Hello,

We are a toy brand and have our products made under contract. For next autumn we want a battery-powered toy spider that runs across the floor on its legs, for children from six up. We plan on 200,000 a year.

It should look big: at least 200 mm across the legs. The shelf box is only 200 x 170 x 110 mm inside, though. If anything has to be fitted at home, a child must manage it without tools. With batteries it should weigh no more than 120 g.

On fresh batteries it should cross a metre of smooth hard floor in five seconds or less. It needs no steering or remote control. It runs on 3 V from batteries that any supermarket sells, and one set should last half an hour of running. The eyes should glow while it is on. The off switch must be easy to reach without putting fingers among moving legs.

Children will grab a leg while it runs, or turn the legs by hand, with about 5 N at the foot. That must not break the drive. If the legs are held for a minute with the power on, nothing may overheat, and it must run again afterwards. Floors have hair and dust on them, which must not jam it.

It has to pass EN 71-1 and IEC 62115. The batteries must sit behind a cover that opens only with a tool, and the cover's screw must not come loose from it.

We are aiming at US$5.50 ex works, packed, without batteries. How you build it and who supplies the parts is up to you.

Regards,
Product manager, outdoor and floor toys

**Design reasoning**

**What makes a big, light spider run**

The brief asks for 0.2 m/s from a toy of up to 120 g with long legs. The cheapest drive is a spinning off-centre weight that shakes the toy along. To lift 120 g (1.18 N) at 12,300 rpm it needs about 0.7 g·mm of unbalance, which moves the body only 0.7/120 = 0.006 mm. At 205 turns a second, 0.2 m/s needs a step of 1 mm. Long springy legs would swallow the shaking.

Cranked legs would walk, but eight of them need joints and links, and the price won't carry those. I choose two wheels without rims, each made of four splayed legs, on one axle. The toy vaults from foot to foot. No steering is asked for, so one motor turns both sides, which saves a second motor and train.

**Getting a 250 mm spider into a 200 mm box**

The span is 233 mm over the inner leg pairs and 253 mm over the outer ones, so the legs must travel separately. Four splayed legs in one piece would also need a deep, complicated mould. Each wheel is therefore two flat U-shaped pairs that cross at the hub. Each pair parts in its own plane. The inner pair slides over two flats on the hub; the outer pair lies across it in notches and snaps on a split post.

Packed, the body with its tail is about 176 x 86 x 67 mm. The four pairs stand beside it, up to 156 mm long and 99 mm high. Their thicknesses add up to 65 mm, so 86 + 65 = 151 mm of the 170 is used.

**The torque to vault over a foot**

The inner feet reach 78 mm from the axle and land 49° ahead of straight down, a lever of 78 x sin 49° = 59 mm. The drive's reaction would spin the body round the axle. To resist it by weight alone, the centre of mass would have to sit 59 mm ahead of the axle, right over the foot. A tail takes it instead. Its curved skid touches the floor 76 mm behind the axle on four feet, and up to about 100 mm behind it on two.

The tail carries part of the weight, so at the 120 g limit the torque is 1.18 x 59 / (1 + 59/76) = 39 N·mm. I rate the drive at 48, which leaves some for speeding the body up. The tail is PA6-GF30, since a soft one lets the body buck; its tip gives about 3 mm a newton.

**Motor and train**

A size 130 can motor is a commodity, which suits the price. With 1.43 ohm in the winding and 0.75 ohm in cells and circuit, it stalls at 3/2.18 = 1.38 A. Less 0.15 A of free current, at 1.8 N·mm/A, that is 2.2 N·mm.

Four stages, 8:24, 10:28, 10:26 and 9:29, make 70:1. At an assumed 65% efficiency the axle gets 2.2 x 70 x 0.65 = 100 N·mm. Without the last stage it would be 31 N·mm, too little to vault.

Across the body, the motor with shaft and tags would take 35 of about 40 mm inside, before case walls, capacitor and wires. It lies lengthwise, and a crown gear turns the drive through 90°. The moulded gears alternate between nylon and acetal, so no mesh runs like on like. The three clusters between motor and output gear turn on 1.5 mm steel pins in a two-part ABS case.

**When a child holds a leg**

A hand's 5 N at 78 mm is 390 N·mm. On the output gear's 7.25 mm pitch radius that is 54 N, or about 120 MPa in the teeth of the last pinion (2.9 mm of face, module 0.5, form factor 0.3). Acetal yields near 65 MPa.

So the output gear runs free on the axle and drives it through a spring-loaded face ratchet. Its 12 teeth have 45° flanks at a mean radius of 4.55 mm. The spring gives 13 N, and nearly 14 N when the gear lifts. With greased friction of 0.15 to 0.25 it slips at 85 to 105 N·mm, about twice the rated torque. The last pinion then sees at most 14.5 N, about 33 MPa.

Two E-clips on the axle take the spring's thrust, so it never loads the case. A resettable fuse, which holds 0.5 A and trips by 1 A, covers a motor that stalls instead at 1.38 A on fresh cells.

**Axle, bushes and hair**

The axle is 3 mm hexagon steel, because it must drive bushes and hubs without keys. Acetal bushes carry it at both flanks of the case. At the estimated 110 g, each side bears 0.54 N on two feet, up to 97 mm outside the clip groove. The 2.3 mm core there sees 52/1.19 = 44 MPa. Trebled for the notch that is 132 MPa, against some 250 that C45 bears in reversed bending. Each hub's sleeve enters the bush's seat in the case, so hair finds no open shaft, only a 0.2 mm gap.

**Cells, eyes and switch**

Two AA cells would add about 23 g and bring the toy to 133 g before their larger bay is counted. Two AAA cells do: 0.4 A for half an hour is 0.2 Ah, and alkaline ones give about 0.5 Ah at that current. They lie side by side in the belly, behind a door with an M2 screw in a metal insert; a washer on its thread is meant to keep it captive. The contacts are recessed, so a reversed cell doesn't connect.

A board in the head carries seven LEDs under an acrylic lens with seven light pipes. The LEDs, transistor and fuse aren't in the model yet. The slide switch carries only the LEDs and a transistor's gate. It sits under the chin on the centre line, about 25 mm inboard of the nearest turning leg part.

**Skins and processes**

At 200,000 a year every plastic piece is injection moulded. The shells are ABS with 1.2 mm walls, parted along the body's flanks and drawn up and down. Head and brow are plasticised PVC, because the fangs lead and end in narrow tips. The legs are toughened PA6, which bends and springs back. The axle is sawn from drawn bar and turned; the contacts are stamped. Motor, switch, pins, clips and screws are catalogue parts.

**Wires and order of assembly**

Four 28 AWG wires run in ribbed channels on the shoulders of the battery bay, clear of the clutch. They end in plugs with two and three ways, which can't be swapped. No wire crosses a moving joint.

1. Insert, contacts and all four wires go into the lower body.
2. The clutch is built on the axle, then stacked with motor and gears in the right case half. The left half closes it with three screws from one side.
3. Gearbox, board and head drop in from above, and the upper shell is screwed on from below.
4. Hubs are pushed on and cross pinned. The holes line up only with both sides in phase.
5. The tail is screwed into the door from inside. The legs go on at home.

With the battery door off, which covers the rear pair, four shell screws open the toy for service.

**Check against the brief**

- Span of 200 mm: met, 233 mm at the narrower pairs.
- Box: met with the legs off, at 176 x 151 x 99 mm.
- Fitting without tools: the legs push and snap on; whether a child's hands are strong enough is to be tested.
- 120 g: estimated at 110 g; to be weighed.
- 3 V: met by two AAA cells in series.
- Half an hour: 0.2 Ah by calculation; to be tested.
- One metre in five seconds: to be tested. The feet slip, and I estimate 0.25 to 0.5 m/s on fresh cells.
- Glowing eyes: seven LEDs share 25 mA; their glow through the lens is to be tested.
- Reachable switch: not met. The turning legs leave a gap of about 50 mm round it, and a child's finger has to stay inside that. Before release the switch must move to the body's rear end, where a finger comes in from behind and the knees pass about 40 mm to either side; its room behind the cells is still to be checked. The model still has the switch under the chin.
- Grabbed legs, a minute's hold, hair: to be tested.
- Tool-opened cover: met, one M2 screw. Captive screw: not shown. With the door held shut, its tip is only flush with its washer as it leaves the insert; the washer must be thicker. EN 71-1 and IEC 62115: to be tested.
- US$5.50: not costed; to be priced before release. One motor, a commodity can, moulded gears and flat leg moulds serve it.

Weak spots:

- The clutch's band overlaps the motor's stall, 100 N·mm fresh and about 80 at 1.2 V a cell. Legs held from rest may stall the motor and leave it to the fuse. Below 2.18 V the stall draws under 1 A and may not trip it; the motor's heat, up to 1.4 W, must be measured in its case.
- Hard footfalls can click the clutch. Its spring must be set on samples to suit them and the stall.
- The fuse's hold is only a little above the running current, and vaulting peaks at 0.75 A. Its trip time when warm must be checked.
- The legs are soft, about 17 mm a newton, so half the weight bends a foot some 9 mm. If that spoils the run, the thighs must be thicker.
- The clutch doesn't protect the axle from a push along a leg. A full 5 N there would put about 400 MPa in the clip groove if the leg didn't fold first. The folding load must be worked out, and the axle thickened if the groove would yield.

design.py (build123d, millimetres) builds the pieces and their assembly, and ends with product, the parts list, where each made piece names the folder of its shop programs. Its other words: bodies: what moves as one, the first standing still; joins: how the copies of a body hold; joints: a tree, each at 0 in the pose drawn; holds_by: the pair that keeps a setting, or hand, or load; stops: copies that meet at the end of a range; couples: gears, screws, belts and cables; rolls: how it runs on the floor; springs: their two ends; cables: drawn only; order: each copy with the way it comes from, and how far; show: about six seconds of the product at work; along: threaded on before the wire is fixed; wobbles: wheels off centre; yearly: how many are made in a year; spec: the ratings, loads, sizes and flows of such a product; turn: leaves its place by turning; drives: what moves each axis. Part 1 of 2:

FILE: design.py
"""A toy spider that runs on two wheels of four legs each, steadied by its tail."""

import math
from bisect import bisect
from functools import cache

from build123d import *


# ---- Stance. Body pieces are built about the leg axle, head toward -y, z along the draw of the shell moulds.
AXLE_Z = 52.4
BODY_PITCH = 35
LEG_PHASE = 49  # of the inner front leg, from straight down
DRAFT = 1
WALL = 1.2
SEAM = 0.1  # play between mouldings

# ---- Skin: y, half width, back, belly, crease, fullness above and below
SKIN = [
    (-39, 18.6, 17, 9.4, 15.5, 2.2, 4), (-36, 18.6, 17, 6, 15.5, 2.2, 3.8), (-33, 18, 17, 4.2, 15.5, 2.2, 3.5), (-28, 16.6, 17, 2.6, 15.5, 2.2, 3),
    (-22, 15.2, 19, 2, 15.5, 2.2, 2.2), (-16, 17.9, 23, -4, 14.6, 2.1, 1.7), (-10, 20, 26.2, -14, 11, 2.1, 1.7),
    (-5, 21.1, 27.6, -19, 8.7, 2.1, 2.2), (0, 21.8, 27.8, -21.5, 6.4, 2.1, 2.5), (10, 22.5, 26, -24.3, 2.8, 2.1, 2.8),
    (20, 21.8, 22.3, -24.6, -0.9, 2.1, 3), (30, 18.8, 17, -22.8, -4.5, 2.1, 3), (38, 15.4, 10.8, -20.5, -7.4, 2.3, 3),
    (44, 12.8, 4.4, -18.7, -9.6, 2.6, 3.2), (50, 8.4, -3.6, -16.6, -11.8, 2.4, 2.8), (54, 4.9, -9.6, -15.5, -13.3, 2.1, 2.2),
    (56, 2.2, -12.6, -15, -14, 2, 2),
]
# Depths under the skin, on which the raised armour lies
SHELL_DEPTH = 0.6
PANEL_DEPTH = 1
PANEL_WALL = 1.1
POCKET_DEPTH = PANEL_DEPTH + PANEL_WALL + 0.05
POCKET_WALL = 1
LINE_WIDTH, LINE_DEPTH = 0.4, 0.2
NECK_Y, CHIN_Y, HEAD_Z = -22.3, -38, 11.5
RIM = [(NECK_Y, 15.6), (-17, 15.2), (-9, 10.5), (0, 6.4), (66, -17.6)]  # y, z of the seam between the shells

# ---- Outlines seen from above, x and y of the left side; a third value marks a point that a curve runs through
NECK = [(0, -16, 1), (6, -16.6, 1), (10.5, -18.8, 1), (14, -22.2), (20, -22.2)]
PANEL = [(6.3, -20), (6.3, -11.5), (8.5, -3.7), (10.1, -2.3), (10.7, 1), (9.4, 2.8), (9.4, 4.7), (7.8, 6.8), (8.6, 13.2), (14.2, 19.2), (13.6, 22.5),
         (14, 27), (9.7, 33, 1), (4.6, 37.6), (4.6, 39.3), (6.8, 41.2, 1), (7.9, 44, 1), (6.9, 48.2, 1), (4.6, 51.8, 1), (3, 54), (2.8, 57)]
ARMOUR = [(20, -25), (20, -20.2), (15.3, -20.2), (11.6, -16.4, 1), (9, -14.2), (11.6, -10.5), (13.3, -3), (13.6, 3), (12.6, 7.8), (10.6, 11.6), (13.7, 14.2, 1),
          (17.6, 15.6), (17.7, 21), (17, 26), (14.9, 30), (12.8, 35), (11.9, 39.4, 1), (9.8, 45.5, 1), (6.6, 51, 1), (4.4, 54), (4.4, 58)]
STRIP = [(0.4, 26), (4.4, 32.4), (2.3, 35.3), (2.2, 40.6), (4.5, 43.7, 1), (5.4, 46), (4, 49.2, 1), (0.5, 52.4)]
STUDS = [(32.2, 2.3), (44.5, 2.5), (48.2, 1.7)]  # y, radius
STRIP_PEGS = [32.2, 38.5]
PEG_D = 1.8
PANEL_BUMP = (7.8, 23.4)
PANEL_LINES = [((0, -12), (0, 27)), ((0, 12), (7, 18)), ((9.2, 27), (9.2, 34))]
FLANK_LINES = [((13.2, -15.8), (17.5, -10.4)), ((14.4, -8), (14.8, -2))]
ARMOUR_LINES = [((15.6, 24.4), (11.6, 32.4)), ((16.2, 26), (12, 34.4))]
BELLY_PLATE = [(4, -3), (7.5, 2, 1), (9.6, 9), (8.2, 12), (11, 16, 1), (12.6, 22), (9, 26), (9.6, 31), (6.4, 37, 1), (2, 42.5)]
BELLY_KEEL = [(2.6, 11.4), (5.4, 14), (7, 19, 1), (7.2, 23.6), (5.6, 27, 1), (2, 29.6)]
BELLY_TIERS = [(BELLY_PLATE, 0), (BELLY_KEEL, -0.7)]  # outline, depth under the skin
BUMP_FOOT = [(1.5, 3.3), (1.1, 3.8), (0, 4.2), (-2.4, 4.8)]  # rise, radius
BUMP_RIDGE = [(2.6, 2.2, 1), (2.2, 2.7, 1.7), (1.2, 3.1, 2.3)]  # rise, half length, half width
POCKET_OPENINGS = [[(5, -13.5), (7, -3), (7, 4), (5.8, 6.5)], [(6, 9), (6.6, 14), (11.8, 19.8), (11.8, 26.2)], [(3.6, 41.4), (5.4, 44), (4.4, 48), (2, 50.5)]]
MOTOR_OPENING = [(3.6, 28.6), (9.4, 28.6), (9.4, 31.8), (8.2, 33.2), (3.6, 33.2)]
# Seen from the side, y and z
WINDOW = [(-1.4, 17.2), (-0.9, 19), (3.7, 20.3), (7.8, 19.8), (10, 17, 1), (12.8, 13, 1), (16.8, 9.8, 1), (23.5, 6.6), (22.5, 4.6), (17, 5.2), (12, 7.6), (9.8, 11.8), (5.5, 14.8)]
POCKET_FOOT = [(12, 19), (19.2, 12.6), (23, 11), (27, 7.1), (31, 6.4), (35, 6.4), (39, -20)]  # lower edge of the pocket's wall
PANEL_LAND = [(43, -0.1), (52.4, -12.4)]  # blunts the panel's lower edge where the back is steep
WINDOW_TAIL = {14.5: [(21, 5.3), (31.5, 3.2), (31.5, 2.8), (29, 2.7), (21, 5)], 24: [(21, 10), (31.7, 7.9), (31.7, 2.5), (29, 2.4), (21, 4.7)]}  # the crevice behind the window, at two x
SIDE_BUMPS = [(21.7, 1.6), (29.9, -1.3), (37.1, -3.9)]
SIDE_BUMP_R, SIDE_BUMP_HIGH = 3.7, 1.3
SIDE_RIDGE = [(-0.3, 2.9, 1.9), (0.6, 2.3, 1)]  # rise, half length, half width
ROLL = [(-22, 14.6, 0.9), (-17.5, 13.3, 1.9), (-13.5, 11.2, 2), (-8.8, 8.6, 1.8)]  # y, z and radius of the lip under the shell's front edge
COLLAR = [(0, -14), (5.8, -14.6), (9.8, -16.6), (13, -20)]  # x, y of the bead round the neck
COLLAR_SECTION, COLLAR_SUNK = (2.5, 1.4), 1.6

# ---- Head: y, half width, top
SKULL = [(-41, 3, 14), (-40, 6.4, 16.6), (-38, 8.6, 19.2), (-35.5, 10.2, 21.6), (-31, 11.9, 24.9), (-28, 12.6, 26), (-24, 13.2, 25.8), (-21, 13, 24.8), (-18, 11.2, 23), (-15, 7.5, 20.6)]
SKULL_FULL = 2.8
HOOD_WALL = 1.1
SKULL_END = -20.5
BROW_Z = 15.8
CHEEKS = [(-38, 12.4, 13.6), (-37, 14.8, 14.7), (-35.5, 16.4, 15.5), (-32, 16.9, 15.7), (-27, 15.8, 15.7), (-22.5, 14.2, 15.6)]
HOOD = [(2.6, -29), (4.5, -23.8), (8.2, -26.2), (10, -29.5), (18, -29.5), (18, -10)]
# y, from x, to x, bottom, widest line, top
FANG = [(-61.2, 7.2, 8.2, 12, 12.4, 12.8), (-60.2, 6.8, 10, 11.1, 12.2, 13.3), (-58, 7.6, 12.3, 10.1, 11.7, 13.3), (-55, 9.7, 15, 8.8, 10.9, 13), (-50, 11.2, 17.7, 7.4, 10, 12.7),
        (-45, 11.8, 19.5, 7.2, 10.2, 13.2), (-42, 11.8, 20.5, 7.9, 11, 13.9), (-39, 10.4, 20, 8.7, 11.7, 14.7), (-33, 9, 18.7, 10, 11.7, 15.2), (-28, 9, 17, 10.4, 11.7, 14.9), (-23, 9.6, 15.2, 10.6, 11.7, 14.4)]
PALP = [(-48.4, 2.6, 3.8, 7.1, 7.6, 8.1), (-47.6, 1.6, 4.7, 6.8, 8.2, 9.7), (-45.8, 0.3, 5.7, 7.3, 9.3, 12.5), (-43, -0.6, 6.7, 9, 11, 15.4), (-40.5, -0.7, 7.1, 10.2, 11.7, 17), (-38, 0.2, 6.8, 10.8, 11.7, 17.4), (-36.5, 1.5, 5, 11, 11.7, 16)]
FANG_POCKET = [(12.8, -39.4), (17.8, -39.4), (18.4, -42), (17.4, -45.5), (15.8, -50), (13.4, -54.6), (12, -54.6), (13.2, -50), (13.8, -45)]  # cores it from below
FANG_ROOF = [(-56, 11.2), (-45, 11.3), (-39, 12.5)]  # y, z of that pocket's end
# Eyes: centre, tilt from z, bearing from -y, radius
LARGE_EYE = ((11.5, -32.4, 20.3), 51, 27, 2.5)
MIDDLE_EYE = ((0, -29.4, 25.9), 30, 0, 1.6)
SMALL_EYES = [((5.1, -30.7, 23.3), 36, 35, 1.3), ((3, -35.3, 20.4), 43, 12, 1.3)]
LARGE_RING, MIDDLE_RING = 4.9, 3.5
LARGE_RIDGE = [(0, 4.2, 23.6), (3.5, 4.5, 23.7), (7, 4.3, 23), (11, 3.4, 20.8)]  # behind the ring, half width, top
MIDDLE_RIDGE = [(0, 3.3, 27), (3, 3.4, 27.1), (6, 3.4, 26.1), (8.5, 3, 24.4)]
LENS_Z, LENS_WALL = 12.5, 1.1
LENS = [(4.6, -36.7), (12.6, -34.8), (14.6, -32.6), (14.4, -30), (12.6, -29), (4, -29), (2.4, -27.5)]
EAR_R, EAR_WALL = 3.4, 2.4
EAR_ROOT = (8.2, 12.2, -24.6)  # from x, to x, from y

# ---- Legs, in their own plane: x outward along the axle from the root, y away from the axle; thickness, width
ROOT_R = 8
THIGH = [(0, 6, 4, 5.2), (0.1, 11, 4, 5.2), (0.7, 17.5, 3.9, 5.1), (2.8, 26, 4.2, 5.7), (6.1, 34, 4.7, 6.1), (10, 41, 4.4, 5.5), (13.8, 46.4, 3.4, 4), (17.4, 50.8, 3.3, 3.4)]
KNUCKLE, KNUCKLE_D, KNUCKLE_WIDE = (18, 51.6), 7.1, 6
SHIN = [(19, 51.7, 4.2, 4.3), (22.5, 52.1, 4.2, 4.3), (27, 53, 4.3, 4.2), (30.6, 55.5, 4, 4), (33.4, 59.5, 3.2, 3.8), (35.5, 64, 2.4, 3.5), (36.8, 66.6, 1.7, 3.4)]
FOOT = [(35.9, 66.4, 1.3, 3.6), (38, 67.3, 1.9, 4.4), (42.5, 68.5, 2.3, 5), (48.5, 69.3, 3.5, 5.5), (56.2, 71.1, 3.7, 5.5), (64, 72.8, 3.2, 5.1), (71.6, 73.9, 2.6, 4.4),
        (79.4, 74.4, 2.6, 5), (85.5, 74.4, 2.4, 4.5), (89.2, 74.2, 2, 3), (90.8, 74.1, 1, 1.3)]
ANKLE, ANKLE_D, ANKLE_WIDE = (40.6, 66), 3.6, 3.8
TENDON = [(34.6, 61.2), (38.4, 64.3), (47, 67.6), (47, 69), (37, 66.6)]
TEETH = [(86.3, 72.2, 2), (84, 71.3, 3), (81.6, 70.6, 3.4), (78.9, 70.9, 3.3), (76.7, 71.4, 2.8)]  # tip, width
TOOTH_ROOT_Y = 74.1
INNER_X, INNER_SPLAY = 27.6, 1.5
OUTER_X, OUTER_SPLAY = 29.6, -5.5
CUP_D, CUP_FROM, CUP_TO, CUP_FLOOR = 18, 24.5, 31, 27.2
DISC_D, DISC_FROM, DISC_TO = 14.4, 30.2, 32.2
DISC_RING, DISC_BAR, SPIGOT_D = (5.4, 5.9), 3.2, 6.6
NECK_D, NECK_FROM = 9.4, 22.7
CUP_POCKET = (4.9, 25.8)  # inner radius and floor
DRIVE_D, DRIVE_FLATS = 7.6, 5.4  # the hub's two flats take the inner pair only in phase with the other side's
HUB_PIN_X, HUB_PIN_D, HUB_PIN_LONG, SLEEVE_D = 25.2, 1, 5, 6.5  # spring pin ISO 8752 1 x 5
POST_D, BARB, BARB_X, POST_SLOT, LATCH_PLAY = 4.2, 0.4, 31.8, 1.3, 0.2  # the hub's snap post

# ---- Tail, in the floor's frame from the axle: y, z
TAIL = [(17.3, -13.3), (18.6, -16.2), (19.5, -19.5), (21.1, -24.7), (24.6, -30.6), (30.5, -37), (38.5, -42.4), (47, -46.1), (57, -49), (66, -50.6), (76, -51.2), (87, -50.6), (100, -48.2), (112, -44.7), (118, -42.8)]
TAIL_WIDE = 6
TAIL_THICK = [(17, 3.6), (19.5, 3.5), (24.6, 2.9), (38.5, 2.5), (76, 2.4)]  # y, thickness
WEB_RIBS = [[(0, 84), (0, 95), (0, 106), (0, 117.6)], [(0.9, 84), (2.6, 94), (5.6, 103.5), (10.1, 113)], [(1.8, 84), (3.7, 90), (6.8, 95.6), (11.2, 101.1)]]
WEB_THREADS = [[(0, 113.6), (3.9, 109.6), (8.9, 110.6)], [(0, 102.6), (2.3, 100.4), (4.8, 101.2)], [(4.8, 101.2), (6.6, 98.7), (9.7, 99.4)]]
RIB_D, RIB_TIP_D, THREAD_D = 2.2, 1.7, 1.6
WEB_ROOT = [(76, 2.4, 6.1), (84, 2.4, 7.4), (88, 2, 9), (92, 1.2, 11)]  # y, thickness, width
# Its root, in the body's frame: the bevelled front corners let it into the door one way only
TANG_Y, TANG_FROM, TANG_TO, TANG_WIDE, TANG_THICK, TANG_BEVEL = 6.4, -24.2, -17.6, 6.6, 4.8, 1
SOCKET_WALL, TAIL_SCREW_LONG, TAIL_PILOT_D = 1.2, 6, 1.7

# ---- Drive, seen along the axle: y, z of each shaft
MODULE, PRESSURE_ANGLE, SHIFT, BACKLASH = 0.5, 20, 0.4, 0.08
MOTOR_TEETH, CROWN_TEETH, PINION_TEETH, SECOND_TEETH, THIRD_TEETH, LAST_PINION_TEETH, OUTPUT_TEETH = 8, 24, 10, 28, 26, 9, 29
MOTOR_TILT, THIRD_BEARING, SECOND_BEARING, CROWN_BEARING = 19, 87, 201, 76


def polar(origin, length, angle):
    return origin[0] + length * math.cos(math.radians(angle)), origin[1] + length * math.sin(math.radians(angle))


AXLE = (0, 0)
SHAFT_3 = polar(AXLE, MODULE * (LAST_PINION_TEETH + OUTPUT_TEETH) / 2, THIRD_BEARING)
SHAFT_2 = polar(SHAFT_3, MODULE * (PINION_TEETH + THIRD_TEETH) / 2, SECOND_BEARING)
SHAFT_1 = polar(SHAFT_2, MODULE * (PINION_TEETH + SECOND_TEETH) / 2, CROWN_BEARING)
MOTOR_REACH = 12.3  # from the crown's shaft to the motor's face
MOTOR_FACE = polar(SHAFT_1, MOTOR_REACH, -MOTOR_TILT)
MOTOR_D, MOTOR_FLATS, MOTOR_LONG, MOTOR_SHAFT_D, MOTOR_SHAFT_LONG = 20, 15, 25, 2, 8  # size 130 can
MOTOR_BOSS, MOTOR_TAG = (6, 10), (2.2, 5.6, 2.4)  # front and rear diameter; x, y and length
ARMATURE, COMMUTATOR = (12.8, -1.7, -17.3), (3.6, -17, -22.5)  # diameter, from, to
MOTOR_PINION, PINION_TIGHT = (4, MOTOR_SHAFT_LONG), 0.02  # from the motor's face, flush with the shaft's end; the knurl is not drawn
PINION_NOSE = 0.9  # chamfer of its teeth, which pass the second wheel with 0.8 to spare
CROWN_IN, CROWN_OUT, CROWN_BACK, CROWN_ROOT, CROWN_TIP = 5.8, 7, -3.9, -2.75, -1.75
FIRST_PINION_TO, SECOND_GEAR, THIRD_GEAR, THIRD_PINION_TO, OUTPUT_GEAR = 1.6, (-1.2, 1.3), (10.5, 12.2), 16.3, (13.4, 16.3)  # the third wheel clears the motor's can with all end float taken up
END_FLOAT, PIN_BOSS_FROM, SECOND_NECK_D = 0.15, 5.3, 6.5
PIN_D, PIN_TIGHT, PIN_BORE, PIN_BOSS_D, THRUST_D, LEAD_IN = 1.5, 0.01, 1.65, 3.6, 2.8, 0.3
PINS = [(SHAFT_1, -7.4, 12), (SHAFT_2, -5.2, 20), (SHAFT_3, -10.1, 28)]  # shaft, from, length
AXLE_FLATS, AXLE_LONG, AXLE_END_D, AXLE_LEAD = 3, 53, 2.6, 30
CLIP_X, CLIP_D, CLIP_THICK, GROOVE_D, GROOVE_WIDE = 19.3, 6, 0.6, 2.3, 0.65  # E-clip DIN 6799 2.3
HEXAGON_PLAY, OUTPUT_BORE = 0.05, 3.65
JOURNAL_D, SEAT_D, FLANGE_X, SEAT_X, HUB_X = 6.9, 7.1, 16.4, 17.6, 20
RATCHET_TEETH, RATCHET_IN, RATCHET_OUT, RATCHET_HIGH, RATCHET_FLANK = 12, 3.8, 5.3, 0.6, 45  # the gear lifts 0.5 to slip, and has 0.9 of room with all end float taken up
CLUTCH_SPRING = dict(wire=0.6, outer=4.8, active_coils=10.5, free_length=38.3)  # 13 N; free, it leaves 2 of the axle bare for the bush
SPRING_SEAT = 0.4
CLUTCH_SPRING_FITTED = FLANGE_X + OUTPUT_GEAR[0] + 2 * SPRING_SEAT
CASE_WALL, CASE_ROOF, CASE_DRAFT, DRUM_R, DRUM_X = 1, 1.1, 0.8, 9.3, 22.5
# Rooms of the gearbox: centre, radius, reach from the middle
CASE_ROOMS = [(SHAFT_1, 7.4, 4.4), (SHAFT_2, 7.7, 1.9), (SHAFT_3, 7.25, 12.6), (AXLE, DRUM_R - CASE_WALL + 0.27, DRUM_X - CASE_ROOF)]
LEFT_ROOMS = [(SHAFT_2, 3.8, 12.9), (SHAFT_3, 3.7, 16.6)]
CASE_LUMPS = [((12.4, 9.3), 3.2), ((18.6, 6.6), 2.8)]  # the lime swellings in the shell's windows
LUMP_X, FILLER_X, CRADLE_OPEN, CRADLE_BACK = 15.4, 19.6, 17.2, (-5.6, 2.4)
CASE_SCREWS = [((4.6, 19.7), 2.6, 8), ((-16.4, 12.6), 2.6, 8), ((12.4, -1.6), 10.4, 16)]  # place, depth of the head's seat, length
CASE_DOWELS, DOWEL_D, DOWEL_LONG = [(11.2, 20.2), (-17.9, 6.3)], 1.6, 3.4  # they enter before any gear pin
CRADLE_VENT, VENT_X = (6.6, 15), 5.2  # from and to along the motor
CASE_FLOOR = -2.9

CELL_D, CELL_LONG, CELL_X, CELL_Z = 10.3, 44.3, 5.4, -10.5
BAY_R, BAY_WALL, BAY_FROM, BAY_TO = 5.4, 1, -5, 43
CONTACT_THICK, CONTACT_WIDE, CONTACT_BARE, CONTACT_LOW, CONTACT_HIGH, SLOT = 0.3, 7, 2.8, -13.2, -7.2, 0.45
DIMPLE_D, DIMPLE_HIGH = 1.8, 0.65  # 0.5 behind the slots' lips: the shortest pip (0.8) reaches it, a reversed cell does not
TAG_WIDE, TAG_WAY = 3, 1
BRIDGE_TAG, SOLDER_TAG = (90, 2.8), (55, 5)  # angle of the bend, length beyond it
TAG_HOLE, TAG_HOLE_AT = 1, 3.7  # the hole stands 1.7 over the bay's roof
TAG_Z = CELL_Z + BAY_R + BAY_WALL  # the bay's roof
CELL_SPRING = dict(wire=0.3, outer=3.8, active_coils=3, free_length=6.5)
CELL_SPRING_FITTED = BAY_TO - BAY_FROM - 2 * CONTACT_THICK - DIMPLE_HIGH - CELL_LONG
FLOOR_Z, STEP_Y, STEP_Z, DOOR_END = -12.5, -6.3, -8.5, 46.4
DOOR_SCREW_Y, DOOR_SEAT_Z, DOOR_SCREW_LONG = -9.8, -10, 5
WASHER_D, WASHER_THICK, INSERT_D, INSERT_LONG, INSERT_BOSS_D = 4, 0.4, 3, 3, 5.6
DOOR_TAB = (6, 2, -14, -12.8)  # width, reach, bottom, top
CELL_RIBS, RIB_WIDE, RIB_THICK = [9.7, 31], 17, 1.1  # the first also braces the tail's socket
SCREW_D, PILOT_D, CLEAR_D, BOSS_D, HEAD_ROOM_D, TOWER_D = 2, 1.6, 2.2, 4.4, 4.3, 6.4
SHELL_SCREWS = [(10.3, -16.4, HEAD_Z, 8.6), (14.4, 27.2, -4.8, -7)]  # x, y, top of the tower, seat of the head
SHELL_SCREW_LONG, SPIGOT, SHOULDER_D = 8, 0.7, 5.4
BOARD, BOARD_CORNER, BOARD_Z, BOARD_THICK = [(13.3, -36.4), (10.4, -20.4)], 1, 10.2, 1
BOARD_PEG, BOARD_PEG_D, BOARD_HOLE, BOARD_SCREW, BOARD_SCREW_LONG = (8.3, -34.6), 1.6, 1.7, (8, -26.8), 5
SWITCH_HOLE, SOCKET_HOLE = 1, 0.5
SWITCH_Y, SWITCH_BODY, SWITCH_PITCH, SWITCH_TRAVEL, HANDLE, HANDLE_LONG = -27.4, (8.6, 3.7, 3.5), 2.5, 2, 1.5, 3
KNOB, KNOB_FLANGE, KNOB_PLAY = (4, 3.4, 2), (8.8, 4.8, 1), 0.4  # length, width, and underside or thickness
# Molex PicoBlade 53047 sockets and 51021 plugs; their numbers of ways differ, so they can't be swapped
SOCKETS, SOCKET_Y, SOCKET_PITCH = {"Cell": (-3.3, 2), "Motor": (2.7, 3)}, -24.3, 1.25  # x, ways
SOCKET_END, SOCKET_SIDES, SOCKET_HIGH, SOCKET_DEEP, PLUG_PROUD = 1.5, (-2.05, 1.15), 4.2, 2.6, 1.4  # end and sides from the pins
WIRE_D, CHANNEL_X, CHANNEL_WIDE, CHANNEL_RIB, CHANNEL_TO = 0.9, 10.7, 1, 0.9, 22  # a slot on each shoulder of the bay takes two wires, one over the other
WIRE_GRIPS, GRIP_PROUD = [-4, 4, 12, 20], 0.15  # y of the beads that pinch them
RISER = (3, 5)  # a wire comes up so far beside and behind its way in the plug


# ---- Curves and lofts
def blend(rows, y):
    """The row at y, on curves that pass through the given rows and never overshoot them."""
    y = min(max(y, rows[0][0]), rows[-1][0])
    k = min(bisect([row[0] for row in rows], y), len(rows) - 1) - 1
    step = rows[k + 1][0] - rows[k][0]
    t, values = (y - rows[k][0]) / step, []
    for i in range(1, len(rows[0])):
        a, b, c = ((rows[j + 1][i] - rows[j][i]) / (rows[j + 1][0] - rows[j][0]) for j in (max(k - 1, 0), k, min(k + 1, len(rows) - 2)))
        start, end = (2 * p * b / (p + b) if p * b > 0 else 0 for p in (a, c))
        values.append(rows[k][i] + step * t * (b * t * (3 - 2 * t) + start * (1 - t) ** 2 + end * t * (t - 1)))
    return values


def inset(rows, y, column, depth):
    """A column's curve at y, moved down by depth along its normal."""
    turns = [math.radians(a) for a in range(-80, 81, 4)]
    return (min if depth > 0 else max)(blend(rows, y + depth * math.sin(t))[column] - depth * math.cos(t) for t in turns)


def stations(first, last, count):
    """Places from first to last that close up toward the last, where the body rounds off."""
    return [first + (last - first) * math.sin(1.35 * k / count) / math.sin(1.35) for k in range(count + 1)]


def bulge(angle, full):
    """A point on a unit section: full 2 is a circle, 4 nearly a square."""
    c, s = math.cos(angle), math.sin(angle)
    r = (abs(c) ** full + abs(s) ** full) ** (-1 / full)
    return r * c, r * s


def arch(y, x0, x1, crease, top, full):
    """Half a section across y, from its widest line to its top or bottom; it leans in, for draft."""
    x, half, high = (x0 + x1) / 2, (x1 - x0) / 2, top - crease
    lean = min(0.035 * abs(high), 0.3 * half)
    points = [Vector(x + (half - lean * s) * c, y, crease + high * s) for c, s in (bulge(math.pi * k / 12, full) for k in range(13))]
    return Edge.make_spline(points, [Vector(-lean, 0, way * high) * (math.pi / 12) for way in (1, -1)], parameters=list(range(13)), scale=False)


def half_body(rows):
    """A flat-sided body through rows of y, half width, widest line, top or bottom, fullness."""
    return Solid.make_loft([Wire([arch(y, -half, half, crease, top, full), Edge.make_line((-half, y, crease), (half, y, crease))]) for y, half, crease, top, full in rows])


def back_row(y, depth):
    crease, full = blend(SKIN, y)[3:5]
    return y, inset(SKIN, y, 0, depth), crease - 0.8 - 0.2 * depth, inset(SKIN, y, 1, depth), full


@cache
def back(depth):
    """The upper half of the body, depth under the skin. It runs a little past the seam."""
    return half_body([back_row(y, depth) for y in stations(-24 - 0.2 * depth, SKIN[-1][0] - 1.2 * depth, 24)])


@cache
def belly(depth):
    """The lower half of the body with the chin, depth under the skin."""
    rows = [(y, inset(SKIN, y, 0, depth), blend(SKIN, y)[3] + 0.8 + 0.2 * depth, inset(SKIN, y, 2, -depth), blend(SKIN, y)[5])
            for y in stations(CHIN_Y - SHELL_DEPTH + depth, SKIN[-1][0] - 1.2 * depth, 28)]
    return half_body(rows)


def on_back(x, y, depth):
    """The place on the back over x, y: centre, tilt from z and bearing from -y."""
    def height(x, y):
        _, half, crease, top, full = back_row(y, depth)
        return crease + (top - crease) * (1 - abs(x / half) ** full) ** (1 / full)
    across, along = height(x - 0.5, y) - height(x + 0.5, y), height(x, y + 0.5) - height(x, y - 0.5)
    return (x, y, height(x, y)), math.degrees(math.atan(math.hypot(across, along))), math.degrees(math.atan2(across, along))


@cache
def skull(depth):
    """The dome of the head, depth under the brow's hood."""
    rows = [(y, inset(SKULL, y, 0, depth), HEAD_Z - 0.5 - 0.2 * depth, inset(SKULL, y, 1, depth), SKULL_FULL) for y in stations(SKULL[-1][0] + 0.2 * depth, SKULL[0][0] + 1.3 * depth, 18)]
    return half_body(rows[::-1])


def tusk(rows):
    """A round limb along y, through rows like FANG's."""
    sections = [(y, *blend(rows, y)) for y in stations(rows[-1][0], rows[0][0], 18)]
    return Solid.make_loft([Wire([arch(y, x0, x1, crease, end, 2.1) for end in (top, bottom)]) for y, x0, x1, bottom, crease, top in sections])


def limb(rows, full=2.5):
    """A limb in the plane z = 0 through rows of x, y, thickness and width along z."""
    path = Edge.make_spline([Vector(x, y) for x, y, _, _ in rows])
    sizes = [(path.param_at_point((x, y, 0)), thick, wide) for x, y, thick, wide in rows]
    sections = []
    for f in [a[0] + (b[0] - a[0]) * half for a, b in zip(sizes, sizes[1:]) for half in (0, 0.5)] + [1]:
        (thick, wide), across = blend(sizes, f), Vector(0, 0, 1).cross(path % f)
        ring = [path @ f + across * (s * thick / 2) + Vector(0, 0, c * wide / 2) for c, s in (bulge(math.pi * k / 8, full) for k in range(16))]
        sections.append(Wire([Edge.make_spline(ring, periodic=True, parameters=list(range(17)))]))
    return Solid.make_loft(sections)


def facing(centre, tilt, bearing):
    """The plane at centre whose x runs down its slope."""
    turn = Rot(0, 0, bearing - 90) * Rot(0, tilt, 0)
    return Plane(Pos(centre) * turn)


def horn(ovals):
    """A boss through ovals (centre, tilt, bearing, radius down the slope, radius across), each wider than the one above."""
    return Solid.make_loft([Wire([Edge.make_ellipse(along, wide, facing(centre, tilt, bearing))]) for centre, tilt, bearing, along, wide in ovals], ruled=True)


def lowered(centre, drop):
    return centre[0], centre[1], centre[2] - drop


def stem(centre, tilt, bearing, r, long):
    """A drafted stem along z under a slanted round face."""
    return horn([(lowered(centre, drop), tilt, bearing, r + 0.016 * drop, r + 0.016 * drop) for drop in (0, long)])


def dome(centre, tilt, bearing, r):
    """As high a dome on a slanted round face as will draw along z."""
    edge = min(86 - tilt, 60)
    ball = r / math.sin(math.radians(edge))
    return Solid.make_sphere(ball, facing(centre, tilt, bearing).offset(-ball * math.cos(math.radians(edge))), angle1=89.5 - edge)


# ---- Outlines and prisms
def both(points):
    """An outline from its left side."""
    return points + [(-p[0], *p[1:]) for p in points[::-1] if p[0]]


def outline(points, z, grow):
    """A closed wire at height z, grown outward. Curves run through the points that have a third value."""
    first = next(k for k, p in enumerate(points) if len(p) == 2)
    points = points[first:] + points[:first]
    corners = [Vector(p[0], p[1], z) for p in points]
    turn = math.copysign(1, sum(a.cross(b).Z for a, b in zip(corners, corners[1:] + corners[:1])))
    normals = [(b - a).cross(Vector(0, 0, turn)).normalized() for a, b in zip(corners, corners[1:] + corners[:1])]
    corners = [c + (normals[k - 1] + normals[k]) * (grow / (1 + normals[k - 1].dot(normals[k]))) for k, c in enumerate(corners)]
    sharp = [k for k, p in enumerate(points) if len(p) == 2] + [len(points)]
    runs = [(corners + corners[:1])[a:b + 1] for a, b in zip(sharp, sharp[1:])]
    return Wire([Edge.make_line(*run) if len(run) == 2 else Edge.make_spline(run) for run in runs])


def prism(points, z0, z1, grow=0.0, draft=DRAFT, at=None):
    """An outline drawn from z0 to z1; it has its size at z = at (z0 if not given) and narrows toward z1."""
    slope = math.tan(math.radians(draft)) * math.copysign(1, z1 - z0)
    return Solid.make_loft([outline(points, z, grow - slope * (z - (z0 if at is None else at))) for z in (z0, z1)], ruled=True)


def across(points, x0=-40, x1=40, **words):
    """An outline in y and z, drawn along the axle."""
    return prism(points, x0, x1, **{"draft": 0, **words}).moved(Location(Plane.YZ))


def oblong(x0, x1, y0, y1):
    return [(x0, y0), (x1, y0), (x1, y1), (x0, y1)]


def post(at, d, z0, z1, draft=DRAFT):
    """A round post or hole, d across at z0, that narrows toward z1."""
    plane, high = Plane((*at, z0), x_dir=(0.6, 0.8, 0), z_dir=(0, 0, z1 - z0)), abs(z1 - z0)
    return Solid.make_cone(d / 2, d / 2 - high * math.tan(math.radians(draft)), high, plane) if draft else Solid.make_cylinder(d / 2, high, plane)


def mirrored(*shapes):
    """The shapes and their twins on the right side."""
    return [*shapes, *(shape.mirror(Plane.YZ) for shape in shapes)]


def below_rim(lift=0.0):
    """All that lies under the seam between the shells."""
    return across([(y, z + lift) for y, z in [(-30, RIM[0][1] + 0.6), *RIM[1:]]] + [(RIM[-1][0], -60), (-30, -60)], -60, 60)


def turned(points, axis=Axis.X):
    """A solid of revolution from its half section: place along the axis, radius."""
    corners = [(along, r * 0.6, r * 0.8) if axis == Axis.X else (r * 0.6, r * 0.8, along) for along, r in points]
    return Solid.revolve(Face(Wire.make_polygon(corners)), 360, axis)


# ---- Shells
def door_zone(grow):
    """What the battery door takes of the belly."""
    return across([(-25, STEP_Z + grow), (STEP_Y + grow, STEP_Z + grow), (STEP_Y + 0.1 + grow, FLOOR_Z + grow), (DOOR_END + min(grow, -0.2 * grow), FLOOR_Z + grow),
                   (DOOR_END + 0.5 + min(grow, -0.2 * grow), -30), (-25, -30)])


def bay(grow, y0, y1):
    """The battery bay from y0 to y1, open downward."""
    r, low = BAY_R + grow, FLOOR_Z - (0.5 if grow <= 0 else -0.3)
    with BuildPart() as part:
        with BuildSketch(Plane.XZ.offset(-y1 - 1)):
            with BuildLine():
                Polyline((CELL_X + r, CELL_Z), (CELL_X + r + 0.05, low), (-CELL_X - r - 0.05, low), (-CELL_X - r, CELL_Z))
                RadiusArc((-CELL_X - r, CELL_Z), (-CELL_X, CELL_Z + r), r)
                Line((-CELL_X, CELL_Z + r), (CELL_X, CELL_Z + r))
                RadiusArc((CELL_X, CELL_Z + r), (CELL_X + r, CELL_Z), r)
            make_face()
        extrude(amount=y1 - y0 + 2)
        add(prism(oblong(-20, 20, y0, y1), -20, 0, at=CONTACT_HIGH, draft=0.6), mode=Mode.INTERSECT)
    return part.part


def drum_notch(grow):
    """The notches in which the gearbox's drums lie."""
    r = DRUM_R + SEAM + grow
    return mirrored(across([(-r - 0.3, 18), (-r, 0), *((*polar(AXLE, r, a), 1) for a in range(195, 360, 15)), (r, 0), (r + 0.3, 18)], CELL_X + BAY_R + BAY_WALL + 0.4, 40))


def over_lower_body(lift=0.0):
    """All that lies over the lower body's rim and chin."""
    edge = [(-70, HEAD_Z), (NECK_Y, HEAD_Z), (NECK_Y + 0.1, RIM[0][1]), *RIM[1:]]
    return across([(y, z + lift) for y, z in edge] + [(RIM[-1][0], 60), (-70, 60)], -60, 60)


def knob_slot():
    long, wide = (KNOB[0] + SWITCH_TRAVEL) / 2 + KNOB_PLAY, KNOB[1] / 2 + KNOB_PLAY
    return oblong(-long, long, SWITCH_Y - wide, SWITCH_Y + wide)


def shell_screws():
    return [(side * x, y, top, seat) for x, y, top, seat in SHELL_SCREWS for side in (1, -1)]


def panel_prism(grow):
    return prism(both(PANEL), 35, -20, grow=grow, at=20, draft=0.6)


def under_panel(lift):
    """What the panel's edge keeps off at the rear."""
    return below_rim(1 + lift) + across([(y, z + lift) for y, z in PANEL_LAND] + [(y, -30) for y, _ in PANEL_LAND[::-1]])


def shell_room(gap):
    """The hollow of the upper shell, less a gap; it steps down under the pocket of the back panel."""
    foot = across([(y, z - gap) for y, z in [(-30, POCKET_FOOT[0][1] - 4), *POCKET_FOOT]] + [(POCKET_FOOT[-1][0], -30), (-30, -30)])
    return back(SHELL_DEPTH + WALL + gap) - (panel_prism(1.2 + gap) - foot - back(POCKET_DEPTH + POCKET_WALL + gap))


def twins(at):
    return [at, (-at[0], at[1])]


def wire_channel():
    """Two ribs on the bay's left shoulder, which keep the wires from the clutch and the output gear."""
    inner, outer, front = CHANNEL_X - CHANNEL_WIDE / 2, CHANNEL_X + CHANNEL_WIDE / 2, BAY_FROM - 1
    ribs = [prism(oblong(x, x + CHANNEL_RIB, front, CHANNEL_TO), low, TAG_Z, at=TAG_Z - 1, draft=0.6) for x, low in ((inner - CHANNEL_RIB, CELL_Z + 3), (outer, FLOOR_Z))]
    return ribs + [post((outer + 0.4 - GRIP_PROUD, y), 0.8, TAG_Z - 0.4, CELL_Z, -0.6) for y in WIRE_GRIPS]


def make_lower_body():
    pegs = twins(BOARD_PEG)
    roll = Solid.make_loft([Wire([Edge.make_ellipse(1.15 * r, 0.85 * r, Plane((blend(SKIN, y)[0] - 1.05, y, z), x_dir=(0, 0, 1), z_dir=(0, 1, 0)))]) for y, z, r in ROLL])
    with BuildPart() as room:
        add(belly(SHELL_DEPTH + WALL))
        add(door_zone(WALL), mode=Mode.SUBTRACT)
        add(bay(BAY_WALL, BAY_FROM - 1.2, BAY_TO + 1.2), mode=Mode.SUBTRACT)
        add([post((x, y), TOWER_D, top, -20, -DRAFT) for x, y, top, _ in shell_screws()], mode=Mode.SUBTRACT)
        add(post((0, DOOR_SCREW_Y), INSERT_BOSS_D, STEP_Z + 4.4, STEP_Z, -DRAFT), mode=Mode.SUBTRACT)
        add([post(at, d, BOARD_Z, 0, -0.6) for places, d in ((pegs, BOARD_PEG_D + 1), (twins(BOARD_SCREW), BOSS_D)) for at in places], mode=Mode.SUBTRACT)
        add(mirrored(*wire_channel()), mode=Mode.SUBTRACT)
        add(prism(oblong(-4, 4, DOOR_END + 0.9, 56), DOOR_TAB[2] - 0.05, -22, draft=-DRAFT), mode=Mode.SUBTRACT)  # ledge for the door's tab
    with BuildPart() as part:
        add(belly(SHELL_DEPTH))
        add(mirrored(roll))
        add(room.part, mode=Mode.SUBTRACT)
        add([over_lower_body(), door_zone(0), *drum_notch(0)], mode=Mode.SUBTRACT)
        # Bay, which rises into the upper shell, with a slot for each contact and a way for its tag
        add(bay(BAY_WALL, BAY_FROM - 1.2, BAY_TO + 1.2) & shell_room(0.2))
        add(bay(0, BAY_FROM + SLOT + BAY_WALL, BAY_TO - SLOT - BAY_WALL), mode=Mode.SUBTRACT)
        add(prism(oblong(-CELL_X - CONTACT_BARE, CELL_X + CONTACT_BARE, BAY_FROM, 0), FLOOR_Z - 1, CONTACT_HIGH + 0.2, at=CONTACT_HIGH, draft=0.6), mode=Mode.SUBTRACT)
        for x in (CELL_X, -CELL_X):
            add(prism(oblong(x - CONTACT_BARE, x + CONTACT_BARE, BAY_TO - 3, BAY_TO), FLOOR_Z - 1, CONTACT_HIGH + 0.2, at=CONTACT_HIGH, draft=0.6), mode=Mode.SUBTRACT)
            add(prism(oblong(x - CONTACT_WIDE / 2, x + CONTACT_WIDE / 2, BAY_TO - SLOT, BAY_TO), FLOOR_Z - 1, CONTACT_HIGH, at=CONTACT_HIGH, draft=0.6), mode=Mode.SUBTRACT)
        for x, y in ((CELL_X, BAY_TO - TAG_WAY), (-CELL_X, BAY_TO - TAG_WAY), (0, BAY_FROM)):
            x0, x1 = x - TAG_WIDE / 2 - 0.2, x + TAG_WIDE / 2 + 0.2
            add(prism(oblong(x0, x1, y, y + TAG_WAY), CONTACT_HIGH, 0, draft=0), mode=Mode.SUBTRACT)
            add(prism(oblong(x0, x1, max(y - 1, BAY_FROM), min(y + 2, BAY_TO)), CONTACT_HIGH, CELL_Z + BAY_R + 0.05, draft=0), mode=Mode.SUBTRACT)
        add(prism(oblong(-CELL_X - CONTACT_WIDE / 2, CELL_X + CONTACT_WIDE / 2, BAY_FROM, BAY_FROM + SLOT), FLOOR_Z - 1, CONTACT_HIGH, at=CONTACT_HIGH, draft=0.6), mode=Mode.SUBTRACT)
        # Screw towers, the hole for the door's insert, the board's pegs and pilot holes, and the slot for the switch
        for x, y, top, seat in shell_screws():
            add([post((x, y), HEAD_ROOM_D, seat, -30, -DRAFT), post((x, y), CLEAR_D, seat - 1, top, 0), post((x, y), BOSS_D + SEAM, top - SPIGOT, top + 1, 0)], mode=Mode.SUBTRACT)
        add(post((0, DOOR_SCREW_Y), INSERT_D, STEP_Z - 1, STEP_Z + 5, 0), mode=Mode.SUBTRACT)
        add([post(at, BOARD_PEG_D, BOARD_Z, BOARD_Z + BOARD_THICK + 0.4, 3) for at in pegs])
        add([post(at, PILOT_D + 0.05, BOARD_Z + 1, BOARD_Z + BOARD_THICK - BOARD_SCREW_LONG - 0.6, 0.5) for at in twins(BOARD_SCREW)], mode=Mode.SUBTRACT)
        add(prism(knob_slot(), 8, -5, draft=-DRAFT), mode=Mode.SUBTRACT)
    return part.part


def tang_outline():
    half, front, rear = TANG_WIDE / 2, TANG_Y - TANG_THICK / 2, TANG_Y + TANG_THICK / 2
    return both([(half - TANG_BEVEL, front), (half, front + TANG_BEVEL), (half, rear)])


def make_battery_door():
    (wide, reach, bottom, top), socket = DOOR_TAB, tang_outline()
    with BuildPart() as room:
        add(belly(SHELL_DEPTH + WALL))
        add([belly(depth + WALL) & prism(both(points), FLOOR_Z - 1, -30, grow=-WALL, at=-22, draft=3) for points, depth in BELLY_TIERS])
        add(prism(both([(7, DOOR_SCREW_Y), (12, STEP_Y + 0.4), (24, STEP_Y + 0.4), (24, DOOR_END - 1.2)]), 0, -30, at=FLOOR_Z), mode=Mode.INTERSECT)
        add(post((0, DOOR_SCREW_Y), TOWER_D, STEP_Z + 1, -25, -0.6), mode=Mode.SUBTRACT)
        add([prism(oblong(-RIB_WIDE / 2, RIB_WIDE / 2, y - RIB_THICK / 2, y + RIB_THICK / 2), CELL_Z - BAY_R, -28, draft=-0.6) for y in CELL_RIBS], mode=Mode.SUBTRACT)
        add(prism(socket, TANG_TO + SOCKET_WALL, -28, grow=SOCKET_WALL, draft=-DRAFT), mode=Mode.SUBTRACT)
    with BuildPart() as part:
        add(belly(SHELL_DEPTH))
        add([belly(depth) & prism(both(points), FLOOR_Z - 1, -30, at=-22, draft=3) for points, depth in BELLY_TIERS])
        add(across([(-25, STEP_Z), (STEP_Y - 0.25, STEP_Z), (STEP_Y - 0.1, FLOOR_Z), (DOOR_END - 0.1, FLOOR_Z), (DOOR_END - 0.3, -30), (-25, -30)]), mode=Mode.INTERSECT)
        add(room.part, mode=Mode.SUBTRACT)
        add(mirrored(prism(oblong(14.2, 25, -20, STEP_Y), 0, FLOOR_Z, draft=-DRAFT, at=STEP_Z)), mode=Mode.SUBTRACT)  # blunts the step's corners
        add(across([(DOOR_END - 0.8, bottom), (DOOR_END + reach - 0.5, bottom), (DOOR_END + reach, bottom + 0.5), (DOOR_END + reach, top), (DOOR_END - 0.8, top)], -wide / 2, wide / 2))
        # Hole for the captive screw, with a recess for its washer
        add([post((0, DOOR_SCREW_Y), HEAD_ROOM_D, DOOR_SEAT_Z, -25, -DRAFT), post((0, DOOR_SCREW_Y), CLEAR_D, DOOR_SEAT_Z - 1, 0, 0)], mode=Mode.SUBTRACT)
        add(post((0, DOOR_SCREW_Y), WASHER_D + SEAM, STEP_Z - WASHER_THICK, 0, -DRAFT), mode=Mode.SUBTRACT)
        # Socket for the tail's root, which a screw draws up against its end
        add([prism(socket, -28, TANG_TO, grow=SEAM / 2, at=TANG_FROM), post((0, TANG_Y), CLEAR_D, TANG_TO - 1, TANG_TO + SOCKET_WALL + 1, 0)], mode=Mode.SUBTRACT)
    return part.part


def before_neck(grow):
    """What the head and brow take of the body, seen from above."""
    return prism(both(NECK + [(20, -40)]), 45, 5, grow=grow, at=20)


def collar(depth):
    """The bead round the neck, on the skin at that depth."""
    path = Edge.make_spline([Vector(on_back(x, y, depth)[0]) - Vector(0, 0, COLLAR_SUNK) for x, y in both(COLLAR)[len(COLLAR):] + COLLAR])
    return Solid.make_loft([Wire([Edge.make_ellipse(*COLLAR_SECTION, Plane(path @ (k / 12), x_dir=(0, 0, 1), z_dir=((path % (k / 12)).X, (path % (k / 12)).Y, 0)))]) for k in range(13)])


def side_bump(y, z):
    """One of the three warts on each flank: a low cone with a ridge."""
    _, half, crease, top, full = back_row(y, SHELL_DEPTH)
    x = half * (1 - ((z - crease) / (top - crease)) ** full) ** (1 / full)
    plane = Plane((x, y, z), x_dir=(0, 0, 1), z_dir=(1, 0.24, 0))
    ridge = plane.rotated((15, 0, 0))
    return [Solid.make_cone(SIDE_BUMP_R + 0.3, SIDE_BUMP_R - 0.6, SIDE_BUMP_HIGH + 1.8, plane.offset(-1.8)),
            Solid.make_loft([Wire([Edge.make_ellipse(a, b, ridge.offset(SIDE_BUMP_HIGH + rise))]) for rise, a, b in SIDE_RIDGE], ruled=True)]


def window():
    return across(WINDOW, 32, 12, draft=1.5, at=18)

def scribed(start, end):
    """A fine line, seen from above."""
    return prism([(x + way * LINE_WIDTH / 2, y) for (x, y), way in ((start, 1), (start, -1), (end, -1), (end, 1))], 35, 0, draft=0)


def make_upper_shell():
    with BuildPart() as part:
        add(back(0))
        add(prism(both(ARMOUR), -20, 35, at=20, draft=0.6) + back(SHELL_DEPTH), mode=Mode.INTERSECT)
        add([collar(0.2), *mirrored(*(shape for y, z in SIDE_BUMPS for shape in side_bump(y, z)))])
        add(shell_room(0), mode=Mode.SUBTRACT)
        crevice = Solid.make_loft([Wire.make_polygon([(x, y, z) for y, z in corners]) for x, corners in WINDOW_TAIL.items()], ruled=True)
        add(mirrored(crevice - back(SHELL_DEPTH + 0.4)), mode=Mode.SUBTRACT)
        for lines, depth in ((FLANK_LINES, SHELL_DEPTH), (ARMOUR_LINES, 0)):
            add(mirrored(*(scribed(*line) - back(depth + LINE_DEPTH) for line in lines)), mode=Mode.SUBTRACT)
        add(mirrored(window()), mode=Mode.SUBTRACT)
        add([below_rim(), Solid.make_cylinder(DRUM_R + SEAM, 80, Plane.YZ.offset(-40))], mode=Mode.SUBTRACT)
        # Screw bosses; the front pair has shoulders that clamp the head's ears
        for x, y, top, seat in shell_screws():
            boss = post((x, y), BOSS_D - 0.05, top - SPIGOT, 30, -0.6)
            if y < 0:
                boss += post((x, y), SHOULDER_D, top + EAR_WALL, 30, -0.6)
            add([boss & back(SHELL_DEPTH + 0.7), boss & below_rim(0.2)])
            add(post((x, y), PILOT_D + 0.05, top - 1, on_back(abs(x) + 0.8, y + math.copysign(0.6, y), POCKET_DEPTH)[0][2] - 0.4, 0.5), mode=Mode.SUBTRACT)
        # Pocket for the back panel: a ledge and cross bars, open where the gearbox and the motor come up under it
        add(panel_prism(SEAM / 2) - back(POCKET_DEPTH) - under_panel(-SEAM), mode=Mode.SUBTRACT)
        add([before_neck(0), *(prism(both(opening), 30, -12, at=22, draft=0.6) for opening in POCKET_OPENINGS), *mirrored(prism(MOTOR_OPENING, 20, 3, at=10))], mode=Mode.SUBTRACT)
        add([post((0, y), PEG_D + SEAM, 30, -10, 0) for y in STRIP_PEGS], mode=Mode.SUBTRACT)
    return part.part


def make_back_panel():
    centre, tilt, bearing = on_back(*PANEL_BUMP, PANEL_DEPTH)
    disc = horn([(lowered(centre, -rise), tilt, bearing, r, r) for rise, r in BUMP_FOOT])
    ridge = horn([(lowered(centre, -rise), tilt, bearing, long, wide) for rise, long, wide in BUMP_RIDGE])
    lines = [scribed(*line) for line in PANEL_LINES]
    with BuildPart() as part:
        add(back(PANEL_DEPTH))
        add(lines[0].fuse(*mirrored(*lines[1:])) - back(PANEL_DEPTH + LINE_DEPTH), mode=Mode.SUBTRACT)
        add([collar(PANEL_DEPTH - 0.2), *mirrored(disc, ridge)])
        add(panel_prism(-SEAM / 2), mode=Mode.INTERSECT)
        add([back(PANEL_DEPTH + PANEL_WALL), under_panel(0), before_neck(0)], mode=Mode.SUBTRACT)
        add([post((0, y), PEG_D + SEAM, 30, -10, 0) for y in STRIP_PEGS], mode=Mode.SUBTRACT)
    return part.part


def make_rear_strip():
    with BuildPart() as part:
        add(back(-0.2))
        add(prism(both(STRIP), -20, 30, at=5, draft=0.6), mode=Mode.INTERSECT)
        for y, r in STUDS:
            centre, tilt, bearing = on_back(0, y, -0.6)
            add([stem(centre, tilt, bearing, r, 1.6), dome(centre, tilt, bearing, r - 0.1)])
        add(back(PANEL_DEPTH - 0.05), mode=Mode.SUBTRACT)
        for y in STRIP_PEGS:
            z = on_back(0, y, 0.4)[0][2]
            add(post((0, y), PEG_D, z + 1.5, on_back(0, y, POCKET_DEPTH + POCKET_WALL)[0][2], 0.5) & back(0.3))
    return part.part


# ---- Head
def eyes():
    return [MIDDLE_EYE] + [((side * x, y, z), tilt, side * bearing, r) for (x, y, z), tilt, bearing, r in (LARGE_EYE, *SMALL_EYES) for side in (1, -1)]


def eye_holes(chosen):
    return [stem(lowered(centre, -2), tilt, bearing, r + 0.04, 14) for centre, tilt, bearing, r in chosen]


def head_room(grow=0.0):
    """The hollow of the head, in which the lens lies."""
    return skull(2 * HOOD_WALL + 0.1 - grow) + prism(both(LENS), HEAD_Z - 2, LENS_Z + LENS_WALL + 0.05 + grow, grow=0.2 + grow, at=LENS_Z)


def behind_skull(grow):
    return prism(oblong(-20, 20, SKULL_END, -10), 30, 5, grow=grow, at=HEAD_Z)


def fang_pocket():
    return prism(FANG_POCKET, 5, 14, at=HEAD_Z, draft=2) & across(FANG_ROOF + [(FANG_ROOF[-1][0], 0), (FANG_ROOF[0][0], 0)])


def make_head():
    (x, y, _, _), (inner, outer, root) = SHELL_SCREWS[0], EAR_ROOT
    cheeks = half_body([(y, blend(CHEEKS, y)[0], HEAD_Z - 1.2, blend(CHEEKS, y)[1], 4) for y in stations(CHEEKS[-1][0], CHEEKS[0][0], 12)])
    with BuildPart() as part:
        add(skull(HOOD_WALL))
        add(behind_skull(0), mode=Mode.SUBTRACT)
        add(cheeks)
        add(mirrored(tusk(FANG), tusk(PALP)))
        add(across([(CHIN_Y - 0.15, HEAD_Z), (0, HEAD_Z), (0, 0), (CHIN_Y - 0.5, 0)]), mode=Mode.SUBTRACT)  # seat on the chin
        add(head_room() - mirrored(prism(oblong(inner, 20, root, -10), 30, 5, at=HEAD_Z)), mode=Mode.SUBTRACT)  # leaves a buttress for each ear
        add(eye_holes(eyes()), mode=Mode.SUBTRACT)
        add(mirrored(fang_pocket()), mode=Mode.SUBTRACT)
        # Ears, trapped between the shells
        with BuildSketch(Plane.XY.offset(HEAD_Z)):
            with Locations((x, y)):
                Circle(EAR_R)
            Polygon((x - 3.2, y - 1), (inner + 0.1, SKULL_END), (inner + 0.1, NECK_Y - 0.6), (outer, NECK_Y - 0.6), (outer, SKULL_END), (x + 2.7, y - 1), align=None)
            with Locations((x, y)):
                Circle(BOSS_D / 2 + SEAM, mode=Mode.SUBTRACT)
            mirror(about=Plane.YZ)
        extrude(amount=EAR_WALL)
    return part.part


def eye_tube(eye, r, heading, rows):
    """A tube of the brow: a rounded ring, and the ridge that runs from it back into the hood."""
    centre, tilt, bearing, _ = eye
    face = facing(centre, tilt, bearing)
    behind = [tuple(face.offset(-depth).origin) for depth in (0, 0.12, 0.45)]
    ring = horn([(at, tilt, bearing, size, size) for at, size in zip(behind + [lowered(behind[2], 9)], (r - 0.85, r - 0.45, r, r + 0.5))])
    ridge = half_body([(y, blend(rows, y)[0], centre[2] - 6, blend(rows, y)[1], 3.2) for y in stations(rows[0][0], rows[-1][0], 7)])
    return ring + ridge.moved(Pos(*behind[2][:2]) * Rot(0, 0, heading)).split(face.offset(-0.6), Keep.BOTTOM)


def make_brow():
    large, middle = eye_tube(LARGE_EYE, LARGE_RING, 10, LARGE_RIDGE), eye_tube(MIDDLE_EYE, MIDDLE_RING, 0, MIDDLE_RIDGE)
    with BuildPart() as part:
        add(skull(0))
        add(prism(both(HOOD), 10, 30, at=24), mode=Mode.INTERSECT)
        add([middle, *mirrored(large)])
        add(before_neck(-SEAM), mode=Mode.INTERSECT)
        nape = behind_skull(-2 * SEAM) - prism(both(NECK + [(20, -40)]), 5, 45, grow=-1.4, at=20)  # a wall that closes the hood behind
        add([skull(HOOD_WALL - 0.05) - nape, prism(oblong(-30, 30, -50, 0), BROW_Z, 0, draft=0)], mode=Mode.SUBTRACT)
        add(eye_holes(eyes()[:3]), mode=Mode.SUBTRACT)
    return part.part


def make_eye_lens():
    """Seven light pipes on one plate; each stands over an LED of its own."""
    with BuildPart() as part:
        for centre, tilt, bearing, r in eyes():
            centre = lowered(centre, 0.15)
            add([stem(centre, tilt, bearing, r, 13), dome(centre, tilt, bearing, r - 0.06)])
        add(prism(oblong(-30, 30, -50, 0), LENS_Z + 0.3, -5, draft=0), mode=Mode.SUBTRACT)
        add(prism(both(LENS), LENS_Z, LENS_Z + LENS_WALL))
    return part.part


# ---- Legs and tail
def splayed(rows, x, splay):
    """Rows of a leg, turned about its root and set at x on the axle."""
    c, s = math.cos(math.radians(splay)), math.sin(math.radians(splay))
    return [(x + a * c - (b - ROOT_R) * s, ROOT_R + a * s + (b - ROOT_R) * c, *rest) for a, b, *rest in rows]


def roundel(at, d, wide, ring):
    """A moulded mock joint, with a ring sunk in each face."""
    r, h = d / 2, wide / 2
    side = [(h - 0.25 * ring, 0), (h - 0.25 * ring, 0.5 * ring), (h - 0.6 * ring, 0.6 * ring), (h - 0.6 * ring, ring), (h, 1.15 * ring), (h, 0.72 * r), (0.93 * h, 0.86 * r), (0.8 * h, 0.95 * r), (0.55 * h, 0.99 * r)]
    return turned([*side, (0, r), *((-z, radius) for z, radius in side[::-1])], Axis.Z).moved(Pos(*at))


def leg_pair(x, splay):
    """Two legs on one bar across the axle. They are springs: a foot gives about 17 mm a newton."""
    thigh = splayed(THIGH[1:], x, splay)
    with BuildPart() as leg:
        add([limb(SHIN, 2.8), limb(FOOT)])
        add(prism(TENDON, 0, 1.2, draft=8) + prism(TENDON, 0, -1.2, draft=8))
        add([roundel(KNUCKLE, KNUCKLE_D, KNUCKLE_WIDE, 1.5), roundel(ANKLE, ANKLE_D, ANKLE_WIDE, 0.7)])
        for tip_x, tip_y, wide in TEETH:
            ovals = [(tip_x + 0.4, TOOTH_ROOT_Y, wide / 2 + 0.2, 2.2), (tip_x, tip_y, wide / 5, 0.25)]
            add(Solid.make_loft([Wire([Edge.make_ellipse(b, a, Plane((u, v, 0), x_dir=(0, 0, 1), z_dir=(0, 1, 0)))]) for u, v, b, a in ovals], ruled=True))
    lower = leg.part.moved(Pos(x, ROOT_R) * Rot(0, 0, splay) * Pos(0, -ROOT_R))
    bar = [(x, y, *THIGH[0][2:]) for y in (-THIGH[0][1], 0, THIGH[0][1])]
    return [limb([(a, -b, *rest) for a, b, *rest in thigh[::-1]] + bar + thigh, 2.3), lower, lower.moved(Rot(180, 0, 0))]


def drive(grow, x0, x1):
    """The hub's drive: a round with two flats."""
    half = DRIVE_FLATS / 2 + grow
    return turned([(x0, 0), (x0, DRIVE_D / 2 + grow), (x1, DRIVE_D / 2 + grow), (x1, 0)]) & prism(oblong(x0, x1, -DRIVE_D, DRIVE_D), -half, half, draft=0)


def make_inner_legs():
    r, bore, notch = CUP_D / 2, DISC_D / 2 + SEAM, THIGH[0][3] / 2 + SEAM
    with BuildPart() as part:
        add(leg_pair(INNER_X, INNER_SPLAY))
        add(turned([(CUP_FROM, 0), (CUP_FROM, NECK_D / 2), (CUP_FROM + 0.3, r - 0.5), (CUP_FROM + 0.8, r), (CUP_TO - 0.5, r), (CUP_TO, r - 0.5), (CUP_TO, 0)]))
        add(turned([(CUP_FLOOR, 0), (CUP_FLOOR, bore - 0.1), (CUP_TO - 0.3, bore), (CUP_TO + 0.1, bore + 0.3), (CUP_TO + 0.1, 0)]), mode=Mode.SUBTRACT)
        # Notches for the outer pair
        add(prism([(CUP_TO + 1, -notch - 0.1), (CUP_FLOOR + 1.1, -notch), (CUP_FLOOR + 0.25, -notch + 0.9), (CUP_FLOOR + 0.25, notch - 0.9), (CUP_FLOOR + 1.1, notch), (CUP_TO + 1, notch + 0.1)],
                  -r - 1, r + 1, draft=0), mode=Mode.SUBTRACT)
        add(drive(SEAM / 2, CUP_FROM - 1, CUP_FLOOR + 1), mode=Mode.SUBTRACT)
        # Two pockets core the floor beside the thighs
        inner, floor = CUP_POCKET
        ring = turned([(floor, inner + 0.05), (floor, bore - 0.3), (CUP_FLOOR + 0.1, bore - 0.25), (CUP_FLOOR + 0.1, inner)])
        add(ring - prism(oblong(CUP_FROM, CUP_TO, -r, r), -notch, notch, draft=0), mode=Mode.SUBTRACT)
    return part.part


def make_outer_legs():
    r, hole, (inner, outer), bar = DISC_D / 2, POST_D / 2 + SEAM / 2, DISC_RING, DISC_BAR / 2
    with BuildPart() as part:
        add(leg_pair(OUTER_X, OUTER_SPLAY))
        add(turned([(CUP_FLOOR, 0), (CUP_FLOOR, SPIGOT_D / 2), (DISC_FROM - 0.3, SPIGOT_D / 2 + 0.2), (DISC_FROM, r), (DISC_TO - 0.4, r), (DISC_TO, r - 0.4), (DISC_TO, 0)]))
        # A ring sunk in the disc, and the bar that crosses it along the legs
        add(turned([(DISC_TO - 0.5, inner), (DISC_TO - 0.5, outer), (DISC_TO + 0.1, outer + 0.2), (DISC_TO + 0.1, inner - 0.2)]) - across(oblong(-r, r, -bar - 0.1, bar + 0.1)), mode=Mode.SUBTRACT)
        add(across(both([(r - 0.8, -bar), (r + bar, 0.4 - bar), (r + bar, bar - 0.4), (r - 0.8, bar)]), DISC_FROM + 0.3, DISC_TO))
        # Bore for the hub's post, with a ledge for its barbs
        add(turned([(CUP_FLOOR - 0.1, 0), (CUP_FLOOR - 0.1, hole + 0.4), (CUP_FLOOR + 0.6, hole), (BARB_X - LATCH_PLAY, hole), (BARB_X - LATCH_PLAY, hole + 0.6), (DISC_TO + 0.1, hole + 0.7), (DISC_TO + 0.1, 0)]), mode=Mode.SUBTRACT)
    return part.part


def hexagon(flats, z0, z1):
    return prism([polar(AXLE, flats / math.sqrt(3), a) for a in range(0, 360, 60)], z0, z1, draft=0)
